**Kick-off: 12-inch electric cylinder**

Our dealers sell to machine builders who want to replace air cylinders with something they can position. We need a rod-style electric cylinder with its own servo motor. It pushes and pulls level loads that run on the machine's guides. We plan 3,000 a year. It is a mid-priced product: cost matters, but dealers sell it on life and easy service.

**Performance**
- Stroke 304.8 mm; speed 305 mm/s.
- Thrust 1,700 N lasting and 2,670 N peak, both ways.
- At least 25 km of travel at lasting thrust.
- Lost motion at the rod no more than 0.5 mm.
- Up to 2 kg hanging on the rod end itself.
- No damage from running into either end at full speed.
- The load need not be held with power off.

**Surroundings and size**
- Dry, dusty factory air, 0 to 60 °C.
- Retracted length up to 540 mm, height up to 190 mm with connectors, no wider than the mounting flange.
- Mass up to 4.5 kg.

**Interfaces**
- Front flange to NFPA MF1, 1.5 in bore: 85.9 x 50.8 mm, four 7.9 mm holes at 69.9 x 36.3 mm.
- Rod end: 5/8-18 UNF female.
- Our 240 V, 3 A servo drive, through M23 power and feedback connectors.
- The motor is also sold alone, so its face follows NEMA 23: 38.1 mm pilot, 47.14 mm bolt square, 9.525 mm shaft.
- Some customers add a magnetic switch outside.

Dealers must be able to renew short-lived drive parts with hand tools.

We have a machine shop, an assembly hall and a motor line, with regular suppliers for castings, extrusions, mouldings, sheet metal, stampings, heat treatment, coatings and electronics.

**Design reasoning**

**What the duty asks**

Useful power is 1,700 N x 0.305 m/s = 519 W. Push is the harder case for the body: the flange holds the front while the screw pushes the rear away, so every joint between them is in tension. The worst side load is 2 kg on the extended rod.

**Decisions**

1. **Motor folded back above the barrel.** The motor is 137 mm long. In line, it would stretch the 444 mm from thrust bearing to rod end to 581 mm before any coupling, against 540 allowed. Folded back, the cylinder is 482 mm long, tie-screw heads included. The price is height: 166 mm to the top of the connectors.

2. **Ball screw, 15.875 x 5.08 mm, driven at 1.5:1.** The motor gives 1.15 N m lasting, so thrust at an assumed 81% efficiency is 1.15 x 1.5 x 2π x 0.81 / 0.00508 = 1,730 N. A sliding screw at about 35% efficiency would give some 750 N, and a 1:1 drive 1,150 N. Full speed needs 3,600 rpm at the screw and 5,400 at the motor, which is good for 8,000. Peak thrust takes 1.78 N m of the motor's 3.8. Screw life is (3,600 / 1,700)³ million turns x 5.08 mm = 48 km.

3. **AT5 toothed belt, 16 to 24 teeth.** Gears would need lubricant and a closed case across 69.7 mm of centres. Belt play hardly matters here: 1 mm at the belt is 5.08 / 120 = 0.04 mm at the rod. Peak pull is 1.78 / 0.0127 = 140 N; seven teeth in mesh bear about 176 N at this speed. The belt's back passes the lower tie screws by 1.6 mm; a 26-tooth pulley would touch them. The 240 mm belt is a special, because the stock lengths on either side, 225 and 255 mm, don't suit these pulleys at this spacing.

4. **One bearing for thrust both ways.** A sealed double-row 3200 bearing sits against a shoulder in the drive housing. A threaded retainer clamps its outer ring; a jam nut clamps its inner ring, two washers and the pulley. From thrust alone, at 1.41 x 1,700 N equivalent load, it lasts about 160 km; the belt's pull takes some of that off. The tightest steel section is the journal under the jam nut, cut by keyway and hexagon socket: about 47 mm², or 57 MPa at peak pull, before the nut's preload.

5. **The barrel guides the nut.** A splined rod would also stop rotation, but it is costly and hard to wipe clean. Instead, four acetal bushings on the guide flange run in channels of the extruded barrel and take the 2.7 N m. The guide flange reaches back over the ball nut, so at full stroke the bushings still stand 61 mm behind the bronze bush in the head, centre to centre. The 2 kg load then puts 19.6 x 339 / 61 = 109 N on them, plus the rod's own weight.

6. **Hollow rod, 25.32 mm outside, 22 mm bore.** The screw needs the room inside. As a free column 339 mm out of the bush, the stainless tube buckles at about 36 kN. An acetal bushing on the screw's tip limits whip to about 0.3 mm a side, its play on the journal included.

7. **Ends and air.** Polyurethane bumpers, 8 mm thick, wait 1.5 mm beyond each end of the stroke. I estimate that rotor and screw bring 5 J to a full-speed run-in, which squeezes them 2.5 mm at 4 kN; the load's own energy comes on top. So does the motor's push until the drive trips: at 2,670 N the squeeze grows to about 4.7 mm at 7.5 kN (5 J + 2,670 N x 4.7 mm = 17.5 J), and at the front metal meets metal after 4 mm. Before release the bumpers must be thicker, with more room to squeeze, and sized for that push and the energy of the heaviest load, whose mass must first be agreed, as the brief gives none; barrel, screw and tube grow with them, within the 58 mm of length to spare. The model still has the 8 mm bumpers, with barrel, screw and tube at the lengths that suit them. The moving tube displaces 154 cm³/s; two 3 mm vents pass that at 11 m/s, through foam filters into the belt's room. A wiper cleans the rod.

8. **Belt change without touching the screw.** Only the motor pulley has flanges. With the covers off, the motor is unbolted from inside the housing, drawn out 1.8 mm and lowered 6 mm. The belt then comes free and the jam nut stays tight. Slots let the motor slide 1.8 mm down and 1.2 mm up for tension.

9. **Four 1/4-20 screws hold the barrel to the housing.** The belt's strands cross the line of the upper two, so these are short and seat inside. The lower two pass through the lower cover on 4 mm spacers. Spigots of 40.95 mm in 41 mm registers centre housing, barrel and head.

10. **The motor's upper fixings move.** Bosses for the cover screws stand in front of the upper NEMA 23 holes. The motor keeps four holes on the standard square, tapped M4, and gets two more, 13.6 mm to each side and 23 mm above its axis.

11. **Motor bearings and feedback.** The belt may load the shaft with about 280 N; the overhang makes that 365 N on the 6000 front bearing. A 608 carries the rear, preloaded by a wave washer. A magnetic sensor reads a magnet on the shaft's end across 1 mm of air and needs no gap setting.

12. **Leads stay inside.** Three phases, the thermistor pair, earth and an 11-core harness run within the end bell to two M23 connectors. O-rings and a gasket close the motor. The drive finds home by creeping against the rear bumper, then taking the encoder's next index. A magnet in the guide flange serves outside switches.

**Making it, at 3,000 a year**

- *Drive housing, front head, motor housing, end bell:* A380 die castings. The volume pays for dies. Faces draft, and seats and spigots keep 0.4 mm for machining.
- *Barrel:* its own 6063-T6 extrusion, with channels and screw ports in the section; black anodised.
- *Front flange:* milled 6061. *Covers and motor lid:* laser-cut 5052.
- *Thrust tube:* 304 tube, threaded and ground. *Rod end, retainer, washers:* turned steel. *Motor shaft:* turned and ground 42CrMo4.
- *Guide flange:* turned from square 6061 bar. *Pulleys:* turned from toothed bar. *Encoder hub:* turned aluminium.
- *Guide bushings:* moulded acetal with press-in pegs. *Tip bushing:* turned acetal.
- *Bumpers:* cut from polyurethane tube. *Filters:* die-cut foam. *Pulley flanges:* stamped steel. *Lid gasket:* laser-cut silicone.
- *Bought:* ball screw and nut, bearings, bronze bush, belt, stator and rotor, connectors, seals, magnets, screws.

**Assembly**

1. Build the motor: front bearing and circlip, stator, rotor with rear bearing, end bell, encoder, connectors, lid, pulley.
2. Fit thrust bearing, retainer, rear bumper and filters to the drive housing.
3. Join guide flange and nut; add tip bushing, tube and rod end. Put the first washer on the screw's journal and pass the journal through the bearing.
4. Slide on the barrel and tighten the two short screws. Add head and flange.
5. Fit the second washer, key, screw pulley, tab washer and jam nut, holding the screw by the socket in its journal.
6. Hang the belt, bring the motor in low, lift it to tension and tighten.
7. Fit covers, spacers and tie screws. Test stroke, drag, lost motion and thrust.

**Check against the brief**

| Target | Verdict |
|---|---|
| Stroke 304.8 mm | Met, with 1.5 mm to each bumper |
| 305 mm/s | Met, motor at 5,400 rpm |
| 1,700 N lasting | Not shown: 1,730 N leaves under 2% for the assumed efficiency and motor heat at 60 °C; work out both before release, enlarge the motor if they fall short, then test |
| 2,670 N peak | Motor met by calculation, 1.78 of 3.8 N m; drive not shown: that the 3 A unit gives 3.4 A for short peaks must first be confirmed |
| 25 km life | Screw and thrust bearing met by calculation, 48 km or more; belt and sliding parts to be tested |
| Lost motion 0.5 mm | To be tested |
| 2 kg on the rod end | To be tested; see below |
| Run-in at full speed | Not met by calculation while the motor still pushes; thicker bumpers to be worked out, then tested |
| Dust, 0 to 60 °C | To be tested once the covers are sealed; see below |
| Length, height, width | Met: 482 of 540, 166 of 190 and 85.9 mm, the flange's own width |
| Mass 4.5 kg | Met by calculation: the pieces add up to 4.0 kg; to be weighed |
| Flange, rod thread, motor face, connectors | Met as drawn: 85.9 x 50.8 mm, four 7.9 mm holes at 69.9 x 36.3; 5/8-18 UNF; 38.1 mm pilot, 47.14 mm square, 9.505 mm shaft to slip into 9.525; two M23 |
| Outside switch | To be tested; the magnet lies 6.8 mm inside the barrel's face |
| Hand-tool service | Met for the belt, changed with the screw untouched; changing guide bushings and wiper to be tried |
| Mid-range cost | Not costed; to be worked out for 3,000 a year |

**Trade-offs I accept, and two open points**

- The extended rod tilts about 3 mrad in its clearances, so an unguided rod end drops about 1 mm. In the widest extruded channels the tube touches the bush's edges first. This is open: the channels need a closer tolerance, or bushings graded to fit them, before release.
- Removing the lower cover takes out two of the four barrel screws.
- The covers have open gaps, so fine dust can reach the belt. Also open: they need a gasket and a filtered breather, neither of which is in the model yet.
- There is no brake. A load above roughly 90 N can run the screw back with power off, so this version must not lift.
- Another maker's NEMA 23 motor lacks the two extra holes, so only its two lower ones line up.

design.py (build123d, millimetres) builds the pieces and their assembly, and ends with product, the parts list, where each made piece names the folder of its shop programs. Its other words: bodies: what moves as one, the first standing still; joins: how the copies of a body hold; joints: a tree, each at 0 in the pose drawn; stops: copies that meet at the end of a range; couples: gears, screws, belts and cables; cables: drawn only; order: each copy with the way it comes from, and how far; show: about six seconds of the product at work; stands: false if it is held, hung or bolted down; mounted: what a wall, door or bench holds; carries: the load of its use; yearly: how many are made in a year; spec: the ratings, loads, sizes and flows of such a product; drives: what moves each axis; tools: tool points with their payload; unit: two parts of one bought reducer or screw; tolerances: datums, sizes and fits that matter, by piece. Part 1 of 3:

FILE: design.py
"""Rod-style electric cylinder: 12 in stroke, ball screw, 1.5:1 belt, folded-back servo motor, front flange.

Pieces are built with z along the cylinder, y up and x across it.
"""
import functools
import math

from build123d import *


# ---------------------------------------------------------------- ratings and shop practice
STROKE = 304.8  # 12 in
OVERTRAVEL = 1.5  # from each end of the stroke to its bumper
LEAD = 5.08
EDGE, BREAK = 0.5, 0.3  # lead-in chamfers, broken edges
STOCK = 0.4  # left on castings for machining
DRAFT_OUT, DRAFT_IN, DRAFT_LONG, DRAFT_SHORT = 0.8, 1.7, 0.55, 3  # degrees on castings
ROOT_R = 0.6  # inside corners of castings

# threads: major diameter, pitch
UNC_8, UNC_QUARTER = (4.166, 0.794), (6.35, 1.27)
M2, M2_5, M3, M4 = (2, 0.4), (2.5, 0.45), (3, 0.5), (4, 0.7)
JAM_THREAD, RETAINER_THREAD = (10, 0.75), (32, 1)
NUT_THREAD = (23.8, 1.588)  # 15/16-16 UN nose of the ball nut
TUBE_THREAD, SPIGOT_THREAD = (25, 0.75), (23, 1)
ROD_THREAD = (15.875, 1.411)  # 5/8-18 UNF for the load

# ---------------------------------------------------------------- belt drive, AT5
# Seven teeth in mesh bear 176 N at 5400 rpm; rated torque pulls 90 N and the peak 141 N.
BELT_PITCH, BELT_TEETH, BELT_W = 5, 48, 16
BELT_BACK, BELT_LAND = 0.9, 0.62  # outside and inside the pitch line
BELT_TOOTH = (3.6, 2.5, 1.2)  # root, tip, height
GROOVE = (4.1, 2.7, 1.3)  # mouth, floor, depth
MOTOR_TEETH, SCREW_TEETH = 16, 24
CENTRES = 69.71  # follows from the belt's length
PULLEY_X, PULLEY_FACE = 7.2, 16.8  # the teeth of both pulleys
NUT_RECESS_D, NUT_RECESS = 24, 4.8  # the jam nut lies inside the screw pulley
HUB_D, HUB_END, HUB_SCREW_Z = 19.6, 25.8, 21.8  # motor pulley, from where its teeth begin
FLANGE_SPIGOT_D, LIP_D, LIP_T = 20.6, 21.4, 0.4  # a lip is staked over each of its flanges
PULLEY_FLANGE_BORE, PULLEY_FLANGE_D, PULLEY_FLANGE_T = 20.7, 28, 0.8
KEY_W, KEY_SEAT, KEY_RISE = 3, 1.8, 1.4  # DIN 6885: width and height, depth in the shaft, depth in the hub
SCREW_KEY_L, MOTOR_KEY_L, MOTOR_KEY_X = 10, 16, 23.5
JAM_NUT, JAM_SLOT, TAB_WASHER = (18, 13.5, 4), (3, 2), (21, 1)  # KM 0: outside, face, width; its slots; MB 0: outside, thickness
SLIP = 0.02  # taken off a shaft for a slip fit

# ---------------------------------------------------------------- drive housing and covers
BLOCK_W, BLOCK_TOP, BLOCK_DEPTH, BLOCK_R = 51.2, 26.8, 49, 2
AXIS_Z = BLOCK_W / 2
CASE_W, CASE_STEP, CASE_TOP, CASE_DEPTH, CASE_R = 68.6, 27.6, 102.4, 38.5, 2.8
CASE_WALL, CASE_FLOOR_Z, BLOCK_FLOOR_Z, ROOM_R = 2.8, 34, 44, 1.5
RIM, COVER_T, COVER_GAP, COVER_SEAM, SEAM_GAP = 1.3, 5, 0.6, 65.2, 0.5
COVER_SCREW_X, COVER_SCREW_Y = 27, (56, 96)
COVER_HEAD_D = 8.4
COVER_SCREW_L, COVER_HOLE, COUNTERSINK = 12.7, 4.5, 82
COVER_BOSS_R, COVER_TAP = 3.3, 10
TIE_SQUARE, COLLAR_D, COLLAR_T = 35, 9.5, 4
TIE_HOLE, TIE_NOTCH_W, TIE_SEAT_D, TIE_SEAT_Z = 6.8, 9.2, 10, 44.3
VENT_D, VENTS = 3, [(-20.6, 10.4), (20.6, 10.4)]  # the barrel breathes through them into the belt's room
FILTER_SEAT_D, FILTER_D, FILTER_T = 5, 5.4, 3  # a foam filter in each vent, shut in by the barrel
TIE_SCREW_L, BARREL_SCREW_L, THREAD_L = 69.85, 19.05, 25.4  # 1/4-20 cap screws, and the thread of a long one
REGISTER_D, REGISTER_L = 41, 3.5  # bored into both ends of the barrel
SPIGOT_D, SPIGOT_L = REGISTER_D - 0.05, 3  # on housing and head
THRUST_BEARING = (10, 30, 14)  # 3200-2RS, two rows, sealed, its play set by its maker: bore, outside, width
BEARING_X, BEARING_BOSS_Z, BEARING_BOSS_D, SHOULDER_D = 27.5, 25, 36.6, 25
RETAINER_X = BEARING_X + THRUST_BEARING[2]
RETAINER_THREAD_END = RETAINER_X + 2 * RETAINER_THREAD[1]
RETAINER_L, RETAINER_KEY, RETAINER_PILOT, RETAINER_NOSE, RETAINER_NOSE_L = 7.5, 17, 17.3, 29.6, 1.4
WASHER_BORE, WASHER_D, WASHER_T = 10.1, 16, 3.5
# Run in at full speed, rotor and screw bring 5 J: a bumper of 95 Shore A gives 2.5 mm at 4 kN, and metal meets metal only after 4 mm.
# The motor's push until the drive trips makes that 4.7 mm at 7.5 kN, and the load's energy comes on top: thicker bumpers are still to be worked out.
BUMPER_T, BUMPER_SEAT, BUMPER_PLAY = 8, 1.5, 0.3
REAR_BUMPER, FRONT_BUMPER = (19, 28), (27.5, 34)  # bore, outside
WINDOW_W, SLOT_W = 38.2, 4.5  # slots for the motor's pilot and its screws
SLOT_SLACK, SLOT_TIGHT = 1.8, 1.2  # how far the motor slides down and up to tension the belt
MOTOR_DROP, PILOT_CLEAR = 6, 1.8  # how far it is held down and out, unbolted, while the belt goes on or off

# ---------------------------------------------------------------- barrel, head and flange
BARREL_W, BARREL_L, BARREL_FLAT, BARREL_STEP, BARREL_CORNER = 49.6, 378, 27, 0.6, 29.6
LINE_PITCH, LINE_R = 14, 0.5  # the fine grooves in each flat
BARREL_WALL, LOBE_R = 2.2, 4.9
CHANNEL_W, CHANNEL_FLOOR, RIB_W, RIB_TIP = 12.5, 21.7, 1.8, 19.2
PORT_D, PORT_SLIT, PORT_TAP = 5.1, 2.2, 19
HEAD_X = BLOCK_DEPTH + BARREL_L
HEAD_W, HEAD_L, HEAD_R = 50.8, 19.2, 5
NOSE_D, NOSE_L = 35, 9  # it lies in the flange's bore
BULGE_D, SLEEVE_Z = 38, 1  # room for the bumper to spread; the floor of its seat
HEAD_POCKET = (19, 18.6, 22.6, 5)  # width, from, to, floor
SLEEVE_BORE, SLEEVE_D, SLEEVE_L, SLEEVE_PRESS = 25.4, 28.575, 19.05, 0.045  # inch bush 1 x 1-1/8 x 3/4, its bore as pressed in
HEAD_BORE, WIPER_D, WIPER_Z, WIPER_W, WIPER_LIP_D = 26.6, 31.75, 22.2, 3.3, 28.4
FLANGE_X = HEAD_X + HEAD_L
FLANGE_W, FLANGE_H, FLANGE_T = 85.9, 50.8, 9.5  # NFPA MF1, 1.5 in bore
FLANGE_HOLES, FLANGE_HOLE = (69.9, 36.3), 7.9  # NFPA MF1
FLANGE_BORE, FLANGE_SEAT_D, FLANGE_SEAT, HEAD_SCREW_L = 35.1, 10.4, 6.5, 38.1

# ---------------------------------------------------------------- screw, nut and thrust tube
SCREW_D, SCREW_L, JOURNAL_D, JOURNAL_L, JAM_L = 15.875, 376, 10, 38.8, 6.3
HOLD_KEY, HOLD_DEPTH = 4, 5  # a socket in the journal's end holds the screw against the jam nut
SCREW_X = RETAINER_X + WASHER_T
TIP_L, TIP_BUSHING_BORE, TIP_BUSHING_D, TIP_BUSHING_L = 15, 10.1, 21.5, 12
TIP_VENTS, TIP_VENT_D, TIP_VENT_R = 3, 2.5, 8
CIRCLIP_GROOVE, CIRCLIP_T = 9.6, 1  # DIN 471 10 x 1
NUT_D, NUT_L, NUT_NOSE = 28.6, 30.7, 12.7
NUT_TAIL, HOOK_HOLE = 6, (3.2, 2)  # what stands out of the guide flange, with a hole for a hook spanner: diameter, depth
NUT_X = RETAINER_X + RETAINER_L - BUMPER_SEAT + BUMPER_T + OVERTRAVEL
# The guide flange reaches back over the nut, so that its bushings stand 61 behind the sleeve at full stroke. Their flanks touch at a tilt of 3.2 mrad,
# before the tube can cock in the sleeve at 4.4; 2 kg on the rod end then loads them with 120 N and the sleeve with 145 N.
GUIDE_X = NUT_X + NUT_TAIL
GUIDE_D, GUIDE_FLATS, SKIRT_BORE, SKIRT_L = 38, 36, 29, NUT_L - NUT_TAIL
WEB_Z, WEB_T, WEB_BORE = 38, 2, 19  # the shoulder that the tube is tightened against
NOSE_RELIEF, GUIDE_RELIEF, GUIDE_PILOT = (26, 3), (25.4, 1.5), (25.35, 3)  # diameter, length
GUIDE_SHOULDER = WEB_Z + WEB_T
GUIDE_VENT_D, GUIDE_VENT_Z, GUIDE_VENT_ANGLES = 2.5, WEB_Z - NOSE_RELIEF[1] / 2, (90, 270)  # the tube breathes through them, past the nut
FRONT_BUMPER_X = HEAD_X + SLEEVE_Z - BUMPER_T
GUIDE_L = FRONT_BUMPER_X - STROKE - OVERTRAVEL - GUIDE_X
FLANK_PLAY, FLOOR_PLAY = 0.15, 0.25  # of each bushing in its channel
SHOE_L, SHOE_Z, SHOE_ANGLES = 17, 9, (0, 90, 180, 270)
SHOE_W, SHOE_T, SHOE_LEAD = CHANNEL_W - 2 * FLANK_PLAY, CHANNEL_FLOOR - GUIDE_FLATS / 2 - FLOOR_PLAY, 0.6
PEG_D, PEG_PRESS, PEG_L, PEG_PITCH = 4, 0.1, 3, 10
MAGNET_D, MAGNET_HOLE, MAGNET_T, MAGNET_Z = 6, 6.1, 3, 30
GUIDE_LOCKS, LOCK_L = [(NUT_THREAD, MAGNET_Z), (TUBE_THREAD, 44.5)], 6  # a set screw on each thread, and where
TUBE_D, TUBE_BORE, TUBE_L, TUBE_THREAD_L, TUBE_RELIEF = SLEEVE_BORE - 0.08, 22, 354.5, 7, (23.9, 1.2)
TUBE_X = GUIDE_X + GUIDE_SHOULDER
ROD_END_L, ROD_SPIGOT_L, ROD_RELIEF, ROD_FLATS, ROD_FLATS_L = 14, 13, (21.6, 2), 22.2, 9.5
ROD_TAP, ROD_DRILL, ROD_TAP_DRILL, ROD_CHAMFER = 17, 20, 14.5, 1

# ---------------------------------------------------------------- servo motor
MOTOR_X, MOTOR_Z = 39, AXIS_Z + CENTRES
FRAME, FRAME_T, FRAME_R = 58, 6, 5.4
BOLT_SQUARE, PILOT_D, PILOT_L = 47.14, 38.1, 1.6  # NEMA 23, its holes tapped M4
SHAFT_D, SHAFT_OUT = 9.525, 31.75  # NEMA 23, 3/8 in shaft
UPPER_BOLT, BOLT_TAP = (13.6, 23), 7.5  # two more holes: the cover's bosses stand before the upper corners
BOLT_L, BOLT_WASHER = 12, (8, 0.8)  # captive washer: outside, thickness
BODY_L, BODY_FLAT, BODY_CORNER_R = 106, 34.6, 28.8
RELIEF_L, RELIEF_R = 15.5, 5.8  # room for the bolt heads behind the flange
STATOR_D, STATOR_Z, STACK, AIR_GAP, ROTOR_D = 50, 24, 57, 0.5, 26.4
SLOTS, POLES, WINDING_D, WINDING_L = 9, 6, 45, 8
WINDING_ROOM_D, FRONT_WALL, FRONT_BOSS_D, SHAFT_HOLE = 47.4, 4.5, 33, 14
FRONT_BEARING, FRONT_BEARING_Z, FRONT_SHOULDER_D = (10, 26, 8), 2, 22  # 6000
CLIP_T, CLIP_GROOVE, CLIP_SLOT, CLIP_LAND = 1.2, 27.2, 1.3, 1.8  # DIN 472 26 x 1.2 locates it, and so the rotor
REAR_BEARING = (8, 22, 7)  # 608
RING_RELIEF = 0.7  # keeps a housing's shoulder off the inner ring
COLLAR_ON_SHAFT, ROTOR_SEAT_D, STUB_D, STUB_END, CENTRE_D = 14.5, 12, 6, 112, 2.5
BOND = 0.04  # taken off a shaft for the adhesive
SHAFT_PRESS, SHAFT_EDGE, WAVE_HIGH = 0.006, 0.4, 1.2
BELL_X = MOTOR_X + BODY_L
BELL_L, BELL_FLANGE, BELL_BOSS_L, BELL_SCREW = 27.5, 2.5, 13, (24.5, 13.3)
BELL_W, BELL_FLAT, BELL_R, SCALLOP_W = 56, 32.6, 27.9, 6.2
BELL_SCREW_L, BELL_TAP, M3_HOLE = 20, 8.5, 3.4
BELL_WALL, BELL_ROOM_R, BELL_ROOF, BELL_ROOM_W = 3.5, 22.4, 24.6, 38.4
BELL_SPIGOT_L, BELL_SPIGOT_BORE, BELL_HUB_D, BELL_HOLE = 4.5, 45.4, 28, 14
BELL_SEAL, BELL_GROOVE_D, BELL_GROOVE_W, BELL_GROOVE_Z = (48, 1), 48.4, 1.4, -1.9  # O-ring: bore, cord; squeezed 20%
LEAD_WINDOW, LEAD_WINDOW_D, WINDOW_SLEEVE = (10, 15.6), 6.7, (5, 7, 20)  # sleeve: bore, outside, length
PAD_W, PAD_TOP, PAD_STEP, PAD_FOOT = 53.2, 31, 26.5, 19
BEAD_AT, BEAD_R, BEAD_L = (25.6, 21.5), 1.5, 21  # the rib along each side of the pad
LID_T, LID_TOP, SHOULDERS_W, SHOULDERS_R = 3, 30.2, 45, 4
GASKET_T, GASKET_SET, GASKET_HOLE = 0.5, 0.4, 2.2  # free and squeezed
LID_HOLE, LID_SINK, LID_SCREW_R, LID_SCREW_TOP, LID_SCREW_L, LID_TAP = 2.4, 4.5, 24.7, 27.4, 8, 6
POST_TAP, POST_ANGLES, TERMINAL_T, STAR_WASHER = 7.2, (0, 180, 270), 0.8, (3.2, 6, 0.4)
POST_R, POST_D, POST_TOP, POST_TIE, EARTH_POST = 17.9, 5.6, 13.2, 5, (0, 19.5)
# The encoder reads a magnet on the shaft's end across 1 of air; it works up to 1.5, so the gap needs no setting.
ENCODER_HUB_Z, ENCODER_HUB_D, HUB_WEB, HUB_VENT_D = 2, 11, 2, 2
ENCODER_MAGNET_D, ENCODER_MAGNET_T, MAGNET_SEAT_D = 8, 3, 8.1
BOARD_D, BOARD_TOP, BOARD_T, BOARD_HOLE = 42, 11, 1.6, 2.7
SOCKET_AT, SOCKET, SOCKET_PITCH = (7.5, 8.2), (18.2, 4.2, 4.2), 1.25  # JST GH, 12 ways

# M23 right-angle connectors
PLUG_PITCH, PLUG_Z = 27, 13.6
PLUG_HOLE, LEAD_BUSH = 11.5, (10, 12, 6.5)  # bush: bore, outside, length
PLUG_SCREW_L, PLUG_TAP = 6, 4.2  # the holes end in the roof
PAD_SEAL, PAD_GROOVE_W, PAD_GROOVE_DEPTH = (15, 1.5), 2, 1.15  # O-ring under each flange: bore, cord; squeezed 23%
PLUG_FLANGE, PLUG_FLANGE_T, PLUG_SCREWS = 25, 2.6, 19.8
PLUG_HEIGHT, PLUG_REACH, PLUG_BACK, PLUG_BODY, PLUG_SHOULDER = 27, 41, 11, 25, 25.5
PLUG_THREAD_D, PLUG_BORE, PLUG_DEPTH = 23, 21, 17

LABEL_T = 0.1
UP = (Align.CENTER, Align.CENTER, Align.MIN)
DOWN = (Align.CENTER, Align.CENTER, Align.MAX)

TIES = [(x * TIE_SQUARE / 2, y * TIE_SQUARE / 2) for y in (1, -1) for x in (-1, 1)]  # the upper two first
COVER_SCREWS = [(x * COVER_SCREW_X, y) for y in COVER_SCREW_Y for x in (-1, 1)]  # the lower two first
LEAD_WINDOWS = [(k * LEAD_WINDOW[0], LEAD_WINDOW[1]) for k in (-1, 1)]
CORNER_BOLTS = [(x * BOLT_SQUARE / 2, y * BOLT_SQUARE / 2) for y in (-1, 1) for x in (-1, 1)]  # from the motor's axis, the lower two first
UPPER_BOLTS = [(k * UPPER_BOLT[0], UPPER_BOLT[1]) for k in (-1, 1)]
MOTOR_BOLTS = [(x, CENTRES + y) for x, y in CORNER_BOLTS[:2] + UPPER_BOLTS]
BELL_SCREWS = [(x * BELL_SCREW[0], y * BELL_SCREW[1]) for y in (1, -1) for x in (-1, 1)]
PLUGS = [-PLUG_PITCH / 2, PLUG_PITCH / 2]  # power, feedback
PAD_SCREWS = [(x + i * PLUG_SCREWS / 2, PLUG_Z + k * PLUG_SCREWS / 2) for x in PLUGS for i in (-1, 1) for k in (-1, 1)]


def polar(r, angle):
    return r * math.cos(math.radians(angle)), r * math.sin(math.radians(angle))


POSTS = [polar(POST_R, a) for a in POST_ANGLES]
LID_SCREWS = [polar(LID_SCREW_R, a) for a in POST_ANGLES] + [(0, LID_SCREW_TOP)]


def rise(length, angle):
    return length * math.tan(math.radians(angle))


def pitch_r(teeth):
    return teeth * BELT_PITCH / (2 * math.pi)


# ---------------------------------------------------------------- features that many pieces share
def profile(*points):
    """Half a section through the axis, from (diameter, z) points."""
    with BuildSketch(Plane.XZ) as half:
        Polygon(*[(d / 2, z) for d, z in points], align=None)
    return half.sketch


def ring_profile(bore, outside, z0, z1, edge):
    """Half a section of a ring with its four edges broken."""
    return profile((bore, z0 + edge), (bore + 2 * edge, z0), (outside - 2 * edge, z0), (outside, z0 + edge),
                   (outside, z1 - edge), (outside - 2 * edge, z1), (bore + 2 * edge, z1), (bore, z1 - edge))


def drafted(sketch, depth, angle):
    """The sketch extruded along z by depth, either way, with its sides leaning in by angle."""
    with BuildPart() as prism:
        extrude(sketch, amount=abs(depth), dir=(0, 0, depth))
        start = Plane(sketch.faces()[0].center(), z_dir=(0, 0, depth))
        draft(prism.faces().filter_by(Plane.XY, reverse=True), start, angle)
    return prism.part


def core(sketch, depth, angle):
    """The room that a core of the die leaves: drafted, and rounded at its floor."""
    with BuildPart() as room:
        add(drafted(sketch, depth, angle))
        fillet(room.edges().group_by(Axis.Z)[-1 if depth > 0 else 0], ROOT_R)
    return room.part


def tap_drill(thread):
    return round((thread[0] - thread[1]) * 20) / 20


def drill_depth(thread, depth):
    """The tap drill's full diameter runs two pitches past the thread."""
    return depth + 2 * thread[1]


@functools.cache
def blind_hole(d, depth, thread_d=0, thread_depth=0):
    """A drilled hole with its point, entering at the origin toward -z."""
    mouth = [(thread_d, 0), (thread_d, -thread_depth), (d, -thread_depth)] if thread_d else [(d, 0)]
    with BuildPart() as hole:
        revolve(profile((0, 0), *mouth, (d, -depth), (0, -depth - rise(d / 2, 31))), Axis.Z)
    return hole.part


def tapped_hole(thread, depth):
    return blind_hole(tap_drill(thread), drill_depth(thread, depth), thread[0], depth)


def cored_lead(thread, depth):
    """The tapered pin that leads a tap drill in a casting, entering at the origin toward -z."""
    mouth = tap_drill(thread) / 2 - 0.1
    with BuildPart() as pin:
        Cone(mouth - rise(depth, DRAFT_IN), mouth, depth, align=DOWN)
    return pin.part


def facing(points, z, way):
    """Places on the plane at z, for holes that are entered from that way along z."""
    return [Location((x, y, z), (0 if way > 0 else 180, 0, 0)) for x, y in points]


def radial(angle, r, z):
    """A place at radius r whose z points away from the axis, and whose x lies along it."""
    return Location(Plane((*polar(r, angle), z), x_dir=(0, 0, 1), z_dir=(*polar(1, angle), 0)))


# ---------------------------------------------------------------- drive housing
def cover_outline(inset, spread, bottom):
    """The T of the rear face: the case less inset, on a stem that is spread wider than the block."""
    with BuildSketch() as outline:
        with Locations((0, (CASE_TOP + CASE_STEP) / 2)):
            RectangleRounded(CASE_W - 2 * inset, CASE_TOP - CASE_STEP - 2 * inset, CASE_R - RIM)
        with Locations((0, (bottom + COVER_SEAM) / 2)):
            RectangleRounded(BLOCK_W + 2 * spread, COVER_SEAM - bottom, BLOCK_R)
    return outline.sketch


@functools.cache
def cover_recess(bottom=-BLOCK_W):
    with BuildPart() as recess:
        extrude(cover_outline(RIM, COVER_GAP, bottom), amount=COVER_T, taper=DRAFT_SHORT)
    return recess.part


def block_room(top):
    """The block's hollow up to top. Below the axis it is round, so that a horseshoe of metal stands under the head of each tie screw"""
    narrow = BLOCK_W / 2 - CASE_WALL
    with BuildSketch() as room:
        Rectangle(2 * narrow, top, align=(Align.CENTER, Align.MIN))
        fillet(room.vertices().group_by(Axis.Y)[-1], narrow - TIE_SQUARE / 2)
        Circle(narrow)
        for x, y in TIES[2:]:
            SlotCenterPoint((0.75 * x, 0.75 * y), (x, y), TIE_NOTCH_W)
        fillet([v for v in room.vertices() if v.Y < -1 and abs(math.hypot(v.X, v.Y) - narrow) < 0.001], ROOM_R)
    return room.sketch


@functools.cache
def belt_room():
    """The hollow of the drive housing, with the bosses of the cover screws standing in it"""
    wide, top, step, (low, high) = CASE_W / 2 - CASE_WALL, CASE_TOP - CASE_WALL, CASE_STEP + CASE_WALL, COVER_SCREW_Y
    with BuildSketch() as plan:
        with Locations((0, (top + step) / 2)):
            Rectangle(2 * wide, top - step)
        add(block_room(low))
        fillet([v for v in plan.vertices() if abs(v.Y - step) < 0.01 and abs(v.X) < wide - 1], 1)
        with Locations(*COVER_SCREWS):
            Circle(COVER_BOSS_R, mode=Mode.SUBTRACT)
        for side in (-1, 1):  # each boss is tied to its wall
            with Locations((side * wide, low)):
                Rectangle(2 * (wide - COVER_SCREW_X), COVER_BOSS_R, mode=Mode.SUBTRACT)
            with Locations((side * wide, top)):
                Rectangle(2 * (wide - COVER_SCREW_X), 2 * (top - high), mode=Mode.SUBTRACT)
        offset(amount=-ROOM_R)
        offset(amount=ROOM_R)
    with BuildPart() as room:
        add(core(Plane.XY.offset(COVER_T) * plan.sketch, CASE_FLOOR_Z - COVER_T, DRAFT_IN))
        add(core(Plane.XY.offset(COVER_T) * block_room(BLOCK_TOP - CASE_WALL), BLOCK_FLOOR_Z - COVER_T, DRAFT_IN))
    return room.part


def motor_slots(centres, width):
    """Upright slots, as long as the motor slides."""
    with BuildSketch() as slots:
        with Locations(*[(x, y + (SLOT_TIGHT - SLOT_SLACK) / 2) for x, y in centres]):
            SlotCenterToCenter(SLOT_TIGHT + SLOT_SLACK, width, rotation=90)
    return slots.sketch


@functools.cache
def housing_casting():
    spigot_end, seat_d = BLOCK_DEPTH + SPIGOT_L, THRUST_BEARING[1] - 2 * STOCK
    thread_d = tap_drill(RETAINER_THREAD) - 2 * STOCK
    window = Plane.XY.offset(CASE_FLOOR_Z) * motor_slots([(0, CENTRES)], WINDOW_W - 2 * STOCK)
    with BuildPart() as casting:
        with BuildSketch():
            with Locations((0, (CASE_TOP + CASE_STEP) / 2)):
                RectangleRounded(CASE_W, CASE_TOP - CASE_STEP, CASE_R)
        extrude(amount=CASE_DEPTH, taper=DRAFT_OUT)
        for top, depth in ((CASE_STEP + 2 * CASE_WALL, CASE_DEPTH), (BLOCK_TOP, BLOCK_DEPTH + STOCK)):
            with BuildSketch(Plane.XY.offset(COVER_T)):
                with Locations((0, (top - BLOCK_W / 2) / 2)):
                    RectangleRounded(BLOCK_W, top + BLOCK_W / 2, BLOCK_R)
            extrude(amount=depth - COVER_T, taper=DRAFT_OUT)
        with BuildSketch(Plane.XY.offset(CASE_DEPTH)):  # the motor's pad
            with Locations((0, CENTRES)):
                RectangleRounded(FRAME, FRAME, FRAME_R)
        extrude(amount=MOTOR_X + STOCK - CASE_DEPTH, taper=DRAFT_SHORT)
        with BuildSketch(Plane.XY.offset(BLOCK_DEPTH + STOCK)):
            Circle(SPIGOT_D / 2 + STOCK + 0.1)
        extrude(amount=SPIGOT_L - STOCK, taper=DRAFT_SHORT)
        add(cover_recess(), mode=Mode.SUBTRACT)
        add(belt_room(), mode=Mode.SUBTRACT)
        boss_root = BEARING_BOSS_D + 2 * rise(BLOCK_FLOOR_Z - BEARING_BOSS_Z, DRAFT_IN)
        revolve(profile((0, BEARING_BOSS_Z), (BEARING_BOSS_D, BEARING_BOSS_Z), (boss_root, BLOCK_FLOOR_Z), (0, BLOCK_FLOOR_Z)), Axis.Z)
        with Locations(*facing(COVER_SCREWS, COVER_T, -1)):
            add(cored_lead(UNC_8, COVER_TAP), mode=Mode.SUBTRACT)
        core_foot = seat_d - 2 * rise(BLOCK_FLOOR_Z - BEARING_X, DRAFT_IN)
        revolve(profile((0, BEARING_BOSS_Z), (SHOULDER_D - 1.2, BEARING_BOSS_Z), (SHOULDER_D - 2 * STOCK, BEARING_X + STOCK), (core_foot, BEARING_X + STOCK),
                        (seat_d, BLOCK_FLOOR_Z), (thread_d, spigot_end), (0, spigot_end)), Axis.Z, mode=Mode.SUBTRACT)
        extrude(window, amount=MOTOR_X + STOCK - CASE_FLOOR_Z, taper=DRAFT_SHORT, mode=Mode.SUBTRACT)
    return casting.part


@functools.cache
def make_drive_housing():
    spigot_end, thread_d, core_d = BLOCK_DEPTH + SPIGOT_L, RETAINER_THREAD[0], tap_drill(RETAINER_THREAD)
    with BuildPart() as housing:
        add(housing_casting())
        with Locations((0, CENTRES, MOTOR_X)):
            Box(FRAME + 2, FRAME + 2, 2 * STOCK, align=UP, mode=Mode.SUBTRACT)
        # barrel face and spigot
        revolve(profile((SPIGOT_D, BLOCK_DEPTH), (2 * BLOCK_W, BLOCK_DEPTH), (2 * BLOCK_W, spigot_end), (SPIGOT_D - 2 * EDGE, spigot_end),
                        (SPIGOT_D, spigot_end - EDGE)), Axis.Z, mode=Mode.SUBTRACT)
        # bearing seat and the retainer's thread
        revolve(profile((0, BEARING_BOSS_Z), (SHOULDER_D, BEARING_BOSS_Z), (SHOULDER_D, BEARING_X), (THRUST_BEARING[1], BEARING_X), (THRUST_BEARING[1], RETAINER_X - EDGE),
                        (core_d, RETAINER_X), (core_d, RETAINER_THREAD_END), (thread_d, RETAINER_THREAD_END), (thread_d, spigot_end), (0, spigot_end)), Axis.Z, mode=Mode.SUBTRACT)
        with Locations(*facing(TIES, BLOCK_DEPTH, 1)):
            Cylinder(TIE_HOLE / 2, BLOCK_DEPTH - BLOCK_FLOOR_Z + 2, align=DOWN, mode=Mode.SUBTRACT)
        with Locations(*facing(VENTS, BLOCK_DEPTH, 1)):
            add(blind_hole(VENT_D, BLOCK_DEPTH - BLOCK_FLOOR_Z + 1, FILTER_SEAT_D, FILTER_T), mode=Mode.SUBTRACT)
        with Locations(*facing(TIES[:2], TIE_SEAT_Z, 1)):
            Cylinder(TIE_SEAT_D / 2, TIE_SEAT_Z - COVER_T, align=DOWN, mode=Mode.SUBTRACT)
        with Locations(*facing(COVER_SCREWS, COVER_T, -1)):
            add(tapped_hole(UNC_8, COVER_TAP), mode=Mode.SUBTRACT)
        for centres, width in (([(0, CENTRES)], WINDOW_W), (MOTOR_BOLTS, SLOT_W)):
            extrude(Plane.XY.offset(CASE_FLOOR_Z) * motor_slots(centres, width), amount=MOTOR_X - CASE_FLOOR_Z, mode=Mode.SUBTRACT)
    return housing.part


def cover_plan(upper):
    with BuildSketch() as plan:
        add(cover_outline(RIM + COVER_GAP, 0, -BLOCK_W / 2))
        with Locations((0, COVER_SEAM + (SEAM_GAP if upper else -SEAM_GAP) / 2)):
            Rectangle(2 * CASE_W, 2 * CASE_TOP, align=(Align.CENTER, Align.MAX if upper else Align.MIN), mode=Mode.SUBTRACT)
    return plan.sketch


def cover(upper):
    """The outer face lies on z = 0."""
    with BuildPart() as plate:
        extrude(cover_plan(upper), amount=COVER_T)
        with Locations(*facing(COVER_SCREWS[2:] if upper else COVER_SCREWS[:2], 0, -1)):
            CounterSinkHole(COVER_HOLE / 2, COVER_HEAD_D / 2, COVER_T + 1, COUNTERSINK)
        if not upper:
            with Locations(*TIES[2:]):
                Hole(TIE_HOLE / 2)
    return plate.part


def make_upper_cover():
    return cover(True)


def make_lower_cover():
    return cover(False)


def make_vent_filter():  # drawn at its free size
    with BuildPart() as disc:
        Cylinder(FILTER_D / 2, FILTER_T, align=UP)
    return disc.part


def make_bearing_retainer():
    d, seat, seat_d = RETAINER_THREAD[0], RETAINER_L - BUMPER_SEAT, REAR_BUMPER[1] + BUMPER_PLAY
    with BuildPart() as retainer:
        revolve(profile((SHOULDER_D, 0), (RETAINER_NOSE, 0), (RETAINER_NOSE, RETAINER_NOSE_L), (d, RETAINER_NOSE_L + (d - RETAINER_NOSE) / 2), (d, RETAINER_L - EDGE),
                        (d - 2 * EDGE, RETAINER_L), (seat_d, RETAINER_L), (seat_d, seat), (0, seat), (0, RING_RELIEF), (SHOULDER_D, RING_RELIEF)), Axis.Z)
        with BuildSketch():
            RegularPolygon(RETAINER_KEY / 2, 6, major_radius=False)
            Circle(RETAINER_PILOT / 2)
        extrude(amount=RETAINER_L, mode=Mode.SUBTRACT)
    return retainer.part


def make_bearing_washer():
    with BuildPart() as washer:
        revolve(ring_profile(WASHER_BORE, WASHER_D, 0, WASHER_T, BREAK), Axis.Z)
    return washer.part


def flat_ring(bore, outside, thickness):
    with BuildPart() as ring:
        with BuildSketch():
            Circle(outside / 2)
            Circle(bore / 2, mode=Mode.SUBTRACT)
        extrude(amount=thickness)
    return ring.part


def make_rear_bumper():
    return flat_ring(*REAR_BUMPER, BUMPER_T)


def make_front_bumper():
    return flat_ring(*FRONT_BUMPER, BUMPER_T)


# ---------------------------------------------------------------- belt drive
def pulley_d(teeth):
    return 2 * (pitch_r(teeth) - BELT_LAND)


@functools.cache
def pulley_section(teeth):
    """The section of AT5 toothed bar."""
    mouth, floor, depth = GROOVE
    with BuildSketch() as section:
        Circle(pulley_d(teeth) / 2)
        with PolarLocations(pulley_d(teeth) / 2, teeth):
            Polygon((0.1, mouth / 2), (-depth, floor / 2), (-depth, -floor / 2), (0.1, -mouth / 2), align=None, mode=Mode.SUBTRACT)
    return section.sketch


def keyed_bore(d, z0, z1):
    with BuildPart() as bore:
        revolve(profile((0, z0), (d + 2 * BREAK, z0), (d, z0 + BREAK), (d, z1 - BREAK), (d + 2 * BREAK, z1), (0, z1)), Axis.Z)
        with Locations((0, 0, z0)):
            Box(d / 2 + KEY_RISE, KEY_W, z1 - z0, align=(Align.MIN, Align.CENTER, Align.MIN))
    return bore.part


def make_screw_pulley():
    with BuildPart() as pulley:
        extrude(pulley_section(SCREW_TEETH), amount=PULLEY_FACE)
        Cylinder(NUT_RECESS_D / 2, NUT_RECESS, align=UP, mode=Mode.SUBTRACT)
        add(keyed_bore(JOURNAL_D + SLIP, NUT_RECESS, PULLEY_FACE), mode=Mode.SUBTRACT)
    return pulley.part


RIM_L = LIP_T * (LIP_D ** 2 - HUB_D ** 2) / (FLANGE_SPIGOT_D ** 2 - HUB_D ** 2)  # a lip before it is staked
PULLEY_NOSE = PULLEY_FLANGE_T + RIM_L


def motor_pulley(lip_d, lip_t):
    """The motor pulley with a lip of that size outside each flange."""
    rear, front = -PULLEY_FLANGE_T, PULLEY_FACE + PULLEY_FLANGE_T
    with BuildPart() as pulley:
        extrude(pulley_section(MOTOR_TEETH), amount=PULLEY_FACE)
        revolve(profile((0, -PULLEY_NOSE), (HUB_D, -PULLEY_NOSE), (HUB_D, rear), (FLANGE_SPIGOT_D, rear), (FLANGE_SPIGOT_D, front), (HUB_D, front),
                        (HUB_D, HUB_END - EDGE), (HUB_D - 2 * EDGE, HUB_END), (0, HUB_END)), Axis.Z)
        with Locations((0, 0, rear - lip_t), (0, 0, front)):
            add(flat_ring(HUB_D, lip_d, lip_t))
        add(keyed_bore(SHAFT_D, -PULLEY_NOSE, HUB_END), mode=Mode.SUBTRACT)
        with Locations(radial(0, SHAFT_D / 2, HUB_SCREW_Z)):
            Cylinder(M4[0] / 2, HUB_D / 2, align=UP, mode=Mode.SUBTRACT)
    return pulley.part


def make_motor_pulley():  # as staked
    return motor_pulley(LIP_D, LIP_T)


def make_pulley_flange():
    return flat_ring(PULLEY_FLANGE_BORE, PULLEY_FLANGE_D, PULLEY_FLANGE_T)


def belt_point(s, h):
    """The point s along the pitch line from the bottom of the screw pulley, and h outside it."""
    big, small = pitch_r(SCREW_TEETH), pitch_r(MOTOR_TEETH)
    lean = math.asin((big - small) / CENTRES)
    wrap, run = big * (math.pi / 2 + lean), CENTRES * math.cos(lean)
    length = BELT_TEETH * BELT_PITCH
    s = (s + length / 2) % length - length / 2
    side, s = math.copysign(1, s), abs(s)
    if s < wrap:
        return side * (big + h) * math.sin(s / big), -(big + h) * math.cos(s / big)
    if s < wrap + run:
        return side * ((big + h) * math.cos(lean) - (s - wrap) * math.sin(lean)), (big + h) * math.sin(lean) + (s - wrap) * math.cos(lean)
    turn = lean + (s - wrap - run) / small
    return side * (small + h) * math.cos(turn), CENTRES + (small + h) * math.sin(turn)


def make_timing_belt():
    root, tip, height = BELT_TOOTH
    tooth = [(-root / 2, 0), (-tip / 2, height), (tip / 2, height), (root / 2, 0)]
    with BuildPart() as belt:
        with BuildSketch() as loop:
            Circle(pitch_r(SCREW_TEETH) + BELT_BACK)
            with Locations((0, CENTRES)):
                Circle(pitch_r(MOTOR_TEETH) + BELT_BACK)
            lean = math.degrees(math.asin((pitch_r(SCREW_TEETH) - pitch_r(MOTOR_TEETH)) / CENTRES))
            (x0, y0), (x1, y1) = polar(pitch_r(SCREW_TEETH) + BELT_BACK, lean), polar(pitch_r(MOTOR_TEETH) + BELT_BACK, lean)
            Polygon((x0, y0), (x1, CENTRES + y1), (-x1, CENTRES + y1), (-x0, y0), align=None)
            Polygon(*[belt_point(k * BELT_PITCH + u, -BELT_LAND - h) for k in range(BELT_TEETH) for u, h in tooth], align=None, mode=Mode.SUBTRACT)
        extrude(amount=BELT_W)
    return belt.part


def key_seat(length):
    """A keyway's room, or its key: the floor lies on z = 0 and the length along x."""
    with BuildPart() as key:
        with BuildSketch():
            SlotOverall(length, KEY_W)
        extrude(amount=KEY_W)
    return key.part


def make_key(length):  # DIN 6885 A
    with BuildPart() as key:
        add(key_seat(length))
        chamfer(key.edges().group_by(Axis.Z)[0] + key.edges().group_by(Axis.Z)[-1], 0.2)
    return key.part


# ---------------------------------------------------------------- barrel, head and flange
@functools.cache
def barrel_section():
    half, flat, inner, tie = BARREL_W / 2, BARREL_FLAT / 2, BARREL_W / 2 - BARREL_WALL, TIE_SQUARE / 2
    foot = (half - BARREL_STEP, flat)
    with BuildSketch() as corner:
        with BuildLine():
            ThreePointArc(foot, polar(BARREL_CORNER, 45), foot[::-1])
            Polyline(foot[::-1], (0, 0), foot)
        make_face()
    with BuildSketch() as room:
        Rectangle(2 * inner, 2 * (tie - LOBE_R))
        Rectangle(2 * (tie - LOBE_R), 2 * inner)
        Rectangle(2 * tie, 2 * tie)
        with Locations(*TIES):
            Circle(LOBE_R, mode=Mode.SUBTRACT)
        with PolarLocations(half, 4):
            Rectangle(2 * (half - CHANNEL_FLOOR), CHANNEL_W + RIB_W, mode=Mode.SUBTRACT)
            with Locations((0, (CHANNEL_W + RIB_W) / 2), (0, -(CHANNEL_W + RIB_W) / 2)):
                RectangleRounded(2 * (half - RIB_TIP), RIB_W, 0.6, mode=Mode.SUBTRACT)
    with BuildSketch() as section:
        RectangleRounded(BARREL_W, BARREL_FLAT, 0.4)
        RectangleRounded(BARREL_FLAT, BARREL_W, 0.4)
        with PolarLocations(0, 4):
            add(corner.sketch)
        with PolarLocations(half, 4):
            with Locations((0, LINE_PITCH / 2), (0, -LINE_PITCH / 2)):
                Circle(LINE_R, mode=Mode.SUBTRACT)
        add(room.sketch, mode=Mode.SUBTRACT)
        with PolarLocations(math.hypot(tie, tie), 4, start_angle=45):  # open screw ports
            Circle(PORT_D / 2, mode=Mode.SUBTRACT)
            Rectangle(LOBE_R + 1, PORT_SLIT, align=(Align.MAX, Align.CENTER), mode=Mode.SUBTRACT)
    return section.sketch


def register(end, way):
    """(diameter, z) from an end of the barrel inward."""
    return [(REGISTER_D + 2 * EDGE, end), (REGISTER_D, end + way * EDGE), (REGISTER_D, end + way * REGISTER_L)]


def make_barrel():
    with BuildPart() as barrel:
        extrude(barrel_section(), amount=BARREL_L)
        with Locations(*facing(TIES, 0, -1), *facing(TIES, BARREL_L, 1)):
            Cylinder(UNC_QUARTER[0] / 2, PORT_TAP, align=DOWN, mode=Mode.SUBTRACT)
        for end, way in ((0, 1), (BARREL_L, -1)):  # the registers for the spigots
            revolve(profile((0, end), *register(end, way), (0, end + way * REGISTER_L)), Axis.Z, mode=Mode.SUBTRACT)
    return barrel.part


HEAD_CORE_Z = SLEEVE_Z + SLEEVE_L - STOCK


@functools.cache
def head_casting():
    front, end, (width, inner, outer, floor) = HEAD_L + STOCK, HEAD_L + NOSE_L, HEAD_POCKET
    seat = SLEEVE_D - 2 * STOCK
    with BuildSketch(Plane.XY.offset(front)) as pocket:  # four of them under the flange keep the walls even
        with Locations(((inner + outer) / 2, 0)):
            RectangleRounded(outer - inner, width, 1.6)
    with BuildPart() as casting:
        with BuildSketch(Plane.XY.offset(-STOCK)):
            RectangleRounded(HEAD_W, HEAD_W, HEAD_R)
        extrude(amount=HEAD_L + 2 * STOCK, taper=1.1)
        revolve(profile((0, -SPIGOT_L), (SPIGOT_D + 2 * STOCK, -SPIGOT_L), (SPIGOT_D + 2 * STOCK + 0.5, -STOCK), (NOSE_D + 2 * STOCK + 0.3, -STOCK),
                        (NOSE_D + 2 * STOCK + 0.3, front), (NOSE_D + 2 * STOCK, end), (0, end)), Axis.Z)
        revolve(profile((0, -SPIGOT_L), (seat, -SPIGOT_L), (seat - 2 * rise(SLEEVE_L, DRAFT_IN), HEAD_CORE_Z), (HEAD_BORE - 2 * STOCK - 0.4, HEAD_CORE_Z),
                        (HEAD_BORE - 2 * STOCK + 0.4, end), (0, end)), Axis.Z, mode=Mode.SUBTRACT)
        with PolarLocations(0, 4):
            add(core(pocket.sketch, floor - front, 2.2), mode=Mode.SUBTRACT)
        with Locations(*facing(TIES, front, 1)):
            Cone(TIE_HOLE / 2 - STOCK - rise(HEAD_L, DRAFT_IN), TIE_HOLE / 2 - STOCK, HEAD_L + 2 * STOCK, align=DOWN, mode=Mode.SUBTRACT)
    return casting.part


def make_front_head():
    back, end, shoulder, seat_d = -SPIGOT_L, HEAD_L + NOSE_L, SLEEVE_Z + SLEEVE_L, FRONT_BUMPER[1] + BUMPER_PLAY
    with BuildPart() as head:
        add(head_casting())
        revolve(profile((SPIGOT_D - 2 * EDGE, back), (2 * HEAD_W, back), (2 * HEAD_W, 0), (SPIGOT_D, 0), (SPIGOT_D, back + EDGE)), Axis.Z, mode=Mode.SUBTRACT)
        revolve(profile((NOSE_D, HEAD_L), (2 * HEAD_W, HEAD_L), (2 * HEAD_W, end), (NOSE_D - 2 * EDGE, end), (NOSE_D, end - EDGE)), Axis.Z, mode=Mode.SUBTRACT)
        revolve(profile((0, back), (BULGE_D, back), (BULGE_D, 0), (seat_d, 0), (seat_d, SLEEVE_Z), (SLEEVE_D + 2 * EDGE, SLEEVE_Z), (SLEEVE_D, SLEEVE_Z + EDGE),
                        (SLEEVE_D, shoulder), (HEAD_BORE, shoulder), (HEAD_BORE, WIPER_Z), (WIPER_D, WIPER_Z), (WIPER_D, WIPER_Z + WIPER_W), (WIPER_LIP_D, WIPER_Z + WIPER_W),
                        (WIPER_LIP_D, end), (0, end)), Axis.Z, mode=Mode.SUBTRACT)
        with Locations(*TIES):
            Hole(TIE_HOLE / 2)
    return head.part


def make_sleeve_bearing():  # oil-soaked; the rod's side load asks 0.1 MPa m/s of the 1.8 that it bears
    with BuildPart() as sleeve:
        revolve(ring_profile(SLEEVE_BORE, SLEEVE_D + SLEEVE_PRESS, 0, SLEEVE_L, BREAK), Axis.Z)
    return sleeve.part


def make_wiper():  # 1 in snap-in rod wiper, drawn at its free size
    with BuildPart() as wiper:
        revolve(profile((TUBE_D + 0.8, 0), (WIPER_D + 0.2, 0), (WIPER_D + 0.2, WIPER_W - 0.1), (WIPER_LIP_D - 0.2, WIPER_W - 0.1), (TUBE_D + 0.8, 6.4),
                        (TUBE_D - 0.3, 6.4), (TUBE_D + 0.8, WIPER_W)), Axis.Z)
    return wiper.part


def make_front_flange():
    with BuildPart() as flange:
        Box(FLANGE_W, FLANGE_H, FLANGE_T, align=UP)
        with GridLocations(*FLANGE_HOLES, 2, 2):
            Hole(FLANGE_HOLE / 2)
        Hole(FLANGE_BORE / 2)
        chamfer(flange.edges().filter_by(GeomType.CIRCLE), EDGE)
        with Locations(*facing(TIES, FLANGE_T, 1)):
            CounterBoreHole(TIE_HOLE / 2, FLANGE_SEAT_D / 2, FLANGE_SEAT)
    return flange.part


# ---------------------------------------------------------------- screw, nut and thrust tube
SCREW_KEY_X = PULLEY_X + (NUT_RECESS + PULLEY_FACE) / 2


def make_ball_screw():  # the thread's groove is left plain
    groove, end = SCREW_L + TIP_BUSHING_L + 0.2, SCREW_L + TIP_L
    with BuildPart() as screw:
        revolve(profile((0, -JOURNAL_L), (JOURNAL_D - 1, -JOURNAL_L), (JOURNAL_D, EDGE - JOURNAL_L), (JOURNAL_D, 0), (SCREW_D - 1, 0), (SCREW_D, EDGE),
                        (SCREW_D, SCREW_L - EDGE), (SCREW_D - 1, SCREW_L), (JOURNAL_D, SCREW_L), (JOURNAL_D, groove), (CIRCLIP_GROOVE, groove),
                        (CIRCLIP_GROOVE, groove + CIRCLIP_T + 0.1), (JOURNAL_D, groove + CIRCLIP_T + 0.1), (JOURNAL_D, end - EDGE), (JOURNAL_D - 1, end), (0, end)), Axis.Z)
        with Locations(radial(90, JOURNAL_D / 2 - KEY_SEAT, -JOURNAL_L)):  # the keyway runs out through the thread, for the tab washer
            add(key_seat(2 * (SCREW_KEY_X + SCREW_KEY_L / 2 - SCREW_X + JOURNAL_L)), mode=Mode.SUBTRACT)
        with BuildSketch(Plane.XY.offset(-JOURNAL_L)):
            RegularPolygon(HOLD_KEY / 2, 6, major_radius=False)
        extrude(amount=HOLD_DEPTH, mode=Mode.SUBTRACT)
    return screw.part


def make_ball_nut():  # its balls return inside it, and a wiper in each end keeps its grease in
    end = NUT_L + NUT_NOSE
    with BuildPart() as nut:
        revolve(profile((SCREW_D, 0), (NUT_D - 1, 0), (NUT_D, EDGE), (NUT_D, NUT_L), (NUT_THREAD[0], NUT_L), (NUT_THREAD[0], end - 1), (NUT_THREAD[0] - 2, end), (SCREW_D, end)), Axis.Z)
        with Locations(radial(90, NUT_D / 2, NUT_TAIL / 2)):
            add(blind_hole(*HOOK_HOLE), mode=Mode.SUBTRACT)
    return nut.part


PEG_HOLES = [(a, SHOE_Z + k * PEG_PITCH / 2) for a in SHOE_ANGLES for k in (-1, 1)]
NUT_THREAD_END, TUBE_THREAD_START, PILOT_Z = WEB_Z - NOSE_RELIEF[1], GUIDE_SHOULDER + GUIDE_RELIEF[1], GUIDE_L - GUIDE_PILOT[1]


def make_guide_flange():
    nut_side = [(SKIRT_BORE + 2 * EDGE, 0), (SKIRT_BORE, EDGE), (SKIRT_BORE, SKIRT_L), (NUT_THREAD[0], SKIRT_L), (NUT_THREAD[0], NUT_THREAD_END),
                (NOSE_RELIEF[0], NUT_THREAD_END), (NOSE_RELIEF[0], WEB_Z), (WEB_BORE, WEB_Z)]
    tube_side = [(WEB_BORE, GUIDE_SHOULDER), (GUIDE_RELIEF[0], GUIDE_SHOULDER), (GUIDE_RELIEF[0], TUBE_THREAD_START), (TUBE_THREAD[0], TUBE_THREAD_START),
                 (TUBE_THREAD[0], PILOT_Z), (GUIDE_PILOT[0], PILOT_Z), (GUIDE_PILOT[0], GUIDE_L - BREAK), (GUIDE_PILOT[0] + 2 * BREAK, GUIDE_L)]
    with BuildPart() as guide:
        revolve(profile(*nut_side, *tube_side, (GUIDE_D - 2 * EDGE, GUIDE_L), (GUIDE_D, GUIDE_L - EDGE), (GUIDE_D, EDGE), (GUIDE_D - 2 * EDGE, 0)), Axis.Z)
        Box(GUIDE_FLATS, GUIDE_FLATS, GUIDE_L, align=UP, mode=Mode.INTERSECT)
        for d, holes in ((PEG_D, PEG_HOLES), (GUIDE_VENT_D, [(a, GUIDE_VENT_Z) for a in GUIDE_VENT_ANGLES]), (M4[0], [(0, z) for _, z in GUIDE_LOCKS])):
            with Locations(*[radial(a, WEB_BORE / 2, z) for a, z in holes]):
                Cylinder(d / 2, GUIDE_D / 2, align=UP, mode=Mode.SUBTRACT)
        with Locations(radial(180, GUIDE_FLATS / 2, MAGNET_Z)):
            add(blind_hole(MAGNET_HOLE, MAGNET_T), mode=Mode.SUBTRACT)
    return guide.part


def make_guide_bushing():  # its pegs are pressed in, and its tapered ends lead it into the barrel's channel
    with BuildPart() as shoe:
        with BuildSketch() as plan:
            Rectangle(SHOE_L, SHOE_W)
            chamfer(plan.vertices(), 2 * SHOE_LEAD)
        extrude(amount=SHOE_T, taper=0.6)
        chamfer(shoe.edges().group_by(Axis.Z)[-1], SHOE_LEAD)
        with BuildSketch():
            with GridLocations(PEG_PITCH, 0, 2, 1):
                Circle((PEG_D + PEG_PRESS) / 2)
        extrude(amount=-PEG_L)
        chamfer(shoe.edges().group_by(Axis.Z)[0], 0.4)
    return shoe.part


TUBE_THREAD_END = TUBE_L - drill_depth(SPIGOT_THREAD, ROD_SPIGOT_L)

def make_thrust_tube():
    d, (relief_d, relief_l) = TUBE_THREAD[0], TUBE_RELIEF
    with BuildPart() as tube:
        revolve(profile((TUBE_BORE, 0), (d - 2 * BREAK, 0), (d, BREAK), (d, TUBE_THREAD_L), (relief_d, TUBE_THREAD_L), (relief_d, TUBE_THREAD_L + relief_l),
                        (TUBE_D, TUBE_THREAD_L + relief_l), (TUBE_D, TUBE_L - BREAK), (TUBE_D - 2 * BREAK, TUBE_L), (SPIGOT_THREAD[0], TUBE_L),
                        (SPIGOT_THREAD[0], TUBE_THREAD_END), (TUBE_BORE, TUBE_THREAD_END)), Axis.Z)
    return tube.part


def make_rod_end():
    d, (relief_d, relief_l) = SPIGOT_THREAD[0], ROD_RELIEF
    with BuildPart() as rod_end:
        revolve(profile((0, -ROD_SPIGOT_L), (d - 2 * ROD_CHAMFER, -ROD_SPIGOT_L), (d, ROD_CHAMFER - ROD_SPIGOT_L), (d, -relief_l), (relief_d, -relief_l), (relief_d, 0), (TUBE_D, 0),
                        (TUBE_D, ROD_END_L - ROD_CHAMFER), (TUBE_D - 2 * ROD_CHAMFER, ROD_END_L), (0, ROD_END_L)), Axis.Z)
        with Locations((0, 0, ROD_END_L)):
            add(blind_hole(ROD_TAP_DRILL, ROD_DRILL, ROD_THREAD[0], ROD_TAP), mode=Mode.SUBTRACT)
            with Locations((0, (ROD_FLATS + TUBE_D) / 2), (0, -(ROD_FLATS + TUBE_D) / 2)):
                Box(TUBE_D, TUBE_D, ROD_FLATS_L, align=DOWN, mode=Mode.SUBTRACT)
    return rod_end.part


def make_tip_bushing():  # its holes let the air in the tube pass
    with BuildPart() as bushing:
        revolve(ring_profile(TIP_BUSHING_BORE, TIP_BUSHING_D, 0, TIP_BUSHING_L, EDGE), Axis.Z)
        with PolarLocations(TIP_VENT_R, TIP_VENTS):
            Hole(TIP_VENT_D / 2)
    return bushing.part


# ---------------------------------------------------------------- servo motor
def motor_outline(width, flat, corner_r):
    """Four flats on a round body."""
    with BuildSketch() as outline:
        RectangleRounded(width, flat, 1.6)
        RectangleRounded(flat, width, 1.6)
        Circle(corner_r)
        fillet([v for v in outline.vertices() if abs(math.hypot(v.X, v.Y) - corner_r) < 0.001], 0.6)
    return outline.sketch


@functools.cache
def bolt_reliefs(reach=FRAME):
    """The room for the bolt heads on the +x side, which a slide of the die forms."""
    with BuildPart() as relief:
        with BuildSketch(Plane.XY.offset(FRAME_T)):
            with Locations((BOLT_SQUARE / 2 - RELIEF_R, BOLT_SQUARE / 2 - RELIEF_R)):
                RectangleRounded(reach, 3 * RELIEF_R, RELIEF_R, align=(Align.MIN, Align.MIN))
        extrude(amount=RELIEF_L)
        mirror(about=Plane.XZ)
    return relief.part


CLIP_Z = FRONT_BEARING_Z + FRONT_BEARING[2]
FRONT_BOSS_Z = CLIP_Z + CLIP_SLOT + CLIP_LAND + EDGE


@functools.cache
def motor_casting():
    end, seat = BODY_L + STOCK, FRONT_BEARING[1] - 2 * STOCK
    bore = STATOR_D - 2 * STOCK
    with BuildPart() as casting:
        with BuildSketch(Plane.XY.offset(-STOCK)):
            RectangleRounded(FRAME, FRAME, FRAME_R)
        extrude(amount=FRAME_T + STOCK, taper=DRAFT_LONG)
        with Locations((0, 0, -STOCK)):
            Cone(PILOT_D / 2 + STOCK, PILOT_D / 2 + STOCK + 0.1, PILOT_L - STOCK, align=DOWN)
        add(drafted(Plane.XY.offset(FRAME_T) * motor_outline(FRAME - 2 * rise(FRAME_T + STOCK, DRAFT_LONG), BODY_FLAT, BODY_CORNER_R), end - FRAME_T, DRAFT_LONG))
        add(bolt_reliefs(), mode=Mode.SUBTRACT)
        add(bolt_reliefs(), rotation=(0, 0, 180), mode=Mode.SUBTRACT)
        revolve(profile((0, -PILOT_L), (SHAFT_HOLE - 1.2, -PILOT_L), (SHAFT_HOLE - 2 * STOCK, FRONT_BEARING_Z + STOCK), (seat - 0.6, FRONT_BEARING_Z + STOCK), (seat, FRONT_BOSS_Z),
                        (FRONT_BOSS_D, FRONT_BOSS_Z), (FRONT_BOSS_D + 0.8, FRONT_WALL + 1), (FRONT_BOSS_D + 2.8, FRONT_WALL), (WINDING_ROOM_D - 3.2, FRONT_WALL),
                        (WINDING_ROOM_D - 1.2, FRONT_WALL + 1), (WINDING_ROOM_D, STATOR_Z + STOCK), (bore - 2 * rise(end - STATOR_Z, DRAFT_LONG), STATOR_Z + STOCK),
                        (bore, end), (0, end)), Axis.Z, mode=Mode.SUBTRACT)
    return casting.part


def make_motor_housing():
    seat, relief = FRONT_BEARING[1], FRONT_BEARING_Z - RING_RELIEF
    with BuildPart() as housing:
        add(motor_casting())
        revolve(profile((PILOT_D - 2 * BREAK, -PILOT_L), (2 * FRAME, -PILOT_L), (2 * FRAME, 0), (PILOT_D, 0), (PILOT_D, BREAK - PILOT_L)), Axis.Z, mode=Mode.SUBTRACT)
        revolve(profile((0, -PILOT_L), (SHAFT_HOLE, -PILOT_L), (SHAFT_HOLE, relief), (FRONT_SHOULDER_D, relief), (FRONT_SHOULDER_D, FRONT_BEARING_Z), (seat, FRONT_BEARING_Z), (seat, FRONT_BOSS_Z - EDGE),
                        (seat + 2 * EDGE, FRONT_BOSS_Z), (seat + 2 * EDGE, STATOR_Z), (STATOR_D, STATOR_Z), (STATOR_D, BODY_L - EDGE), (STATOR_D + 2 * EDGE, BODY_L),
                        (2 * FRAME, BODY_L), (2 * FRAME, BODY_L + 1), (0, BODY_L + 1)), Axis.Z, mode=Mode.SUBTRACT)
        with Locations((0, 0, CLIP_Z)):
            Cylinder(CLIP_GROOVE / 2, CLIP_SLOT, align=UP, mode=Mode.SUBTRACT)
        with Locations(*CORNER_BOLTS):
            Cylinder(M4[0] / 2, FRAME_T + 1, align=UP, mode=Mode.SUBTRACT)
        with Locations(*facing(UPPER_BOLTS, 0, -1)):
            add(tapped_hole(M4, BOLT_TAP), mode=Mode.SUBTRACT)
        with Locations(*facing(BELL_SCREWS, BODY_L, 1)):
            add(tapped_hole(M3, BELL_TAP), mode=Mode.SUBTRACT)
    return housing.part


def bell_outline(inset, top, pad):
    """The end bell behind its screws' bosses: round body, flats, shoulders up to top, scallops for the screw heads, and the connectors' pad if it has one."""
    with BuildSketch() as outline:
        Circle(BELL_R - inset)
        RectangleRounded(BELL_FLAT - 2 * inset, BELL_W - 2 * inset, 1.6)
        Rectangle(BELL_W - 2 * inset, 2 * BELL_SCREW[1])
        RectangleRounded(SHOULDERS_W - 2 * inset, top, SHOULDERS_R, align=(Align.CENTER, Align.MIN))
        if pad:
            with Locations((0, (top + PAD_FOOT) / 2)):
                RectangleRounded(PAD_W - 1 - 2 * inset, top - PAD_FOOT, 1.5)
        with Locations(*[(x + math.copysign(SCALLOP_W, x), y) for x, y in BELL_SCREWS]):
            SlotCenterToCenter(2 * SCALLOP_W, SCALLOP_W + 2 * inset, mode=Mode.SUBTRACT)
    return outline.sketch


@functools.cache
def bell_room():
    """The mouth of the room for encoder and leads"""
    with BuildSketch() as room:
        Circle(BELL_ROOM_R)
        with Locations((0, BELL_ROOF / 2)):
            RectangleRounded(BELL_ROOM_W, BELL_ROOF, 2)
        fillet([v for v in room.vertices() if abs(abs(v.X) - BELL_ROOM_W / 2) < 0.001 and abs(math.hypot(v.X, v.Y) - BELL_ROOM_R) < 0.001], ROOM_R)
    return room.sketch


BELL_SEAT_Z = WAVE_HIGH
BELL_HUB_Z = -REAR_BEARING[2] - EDGE
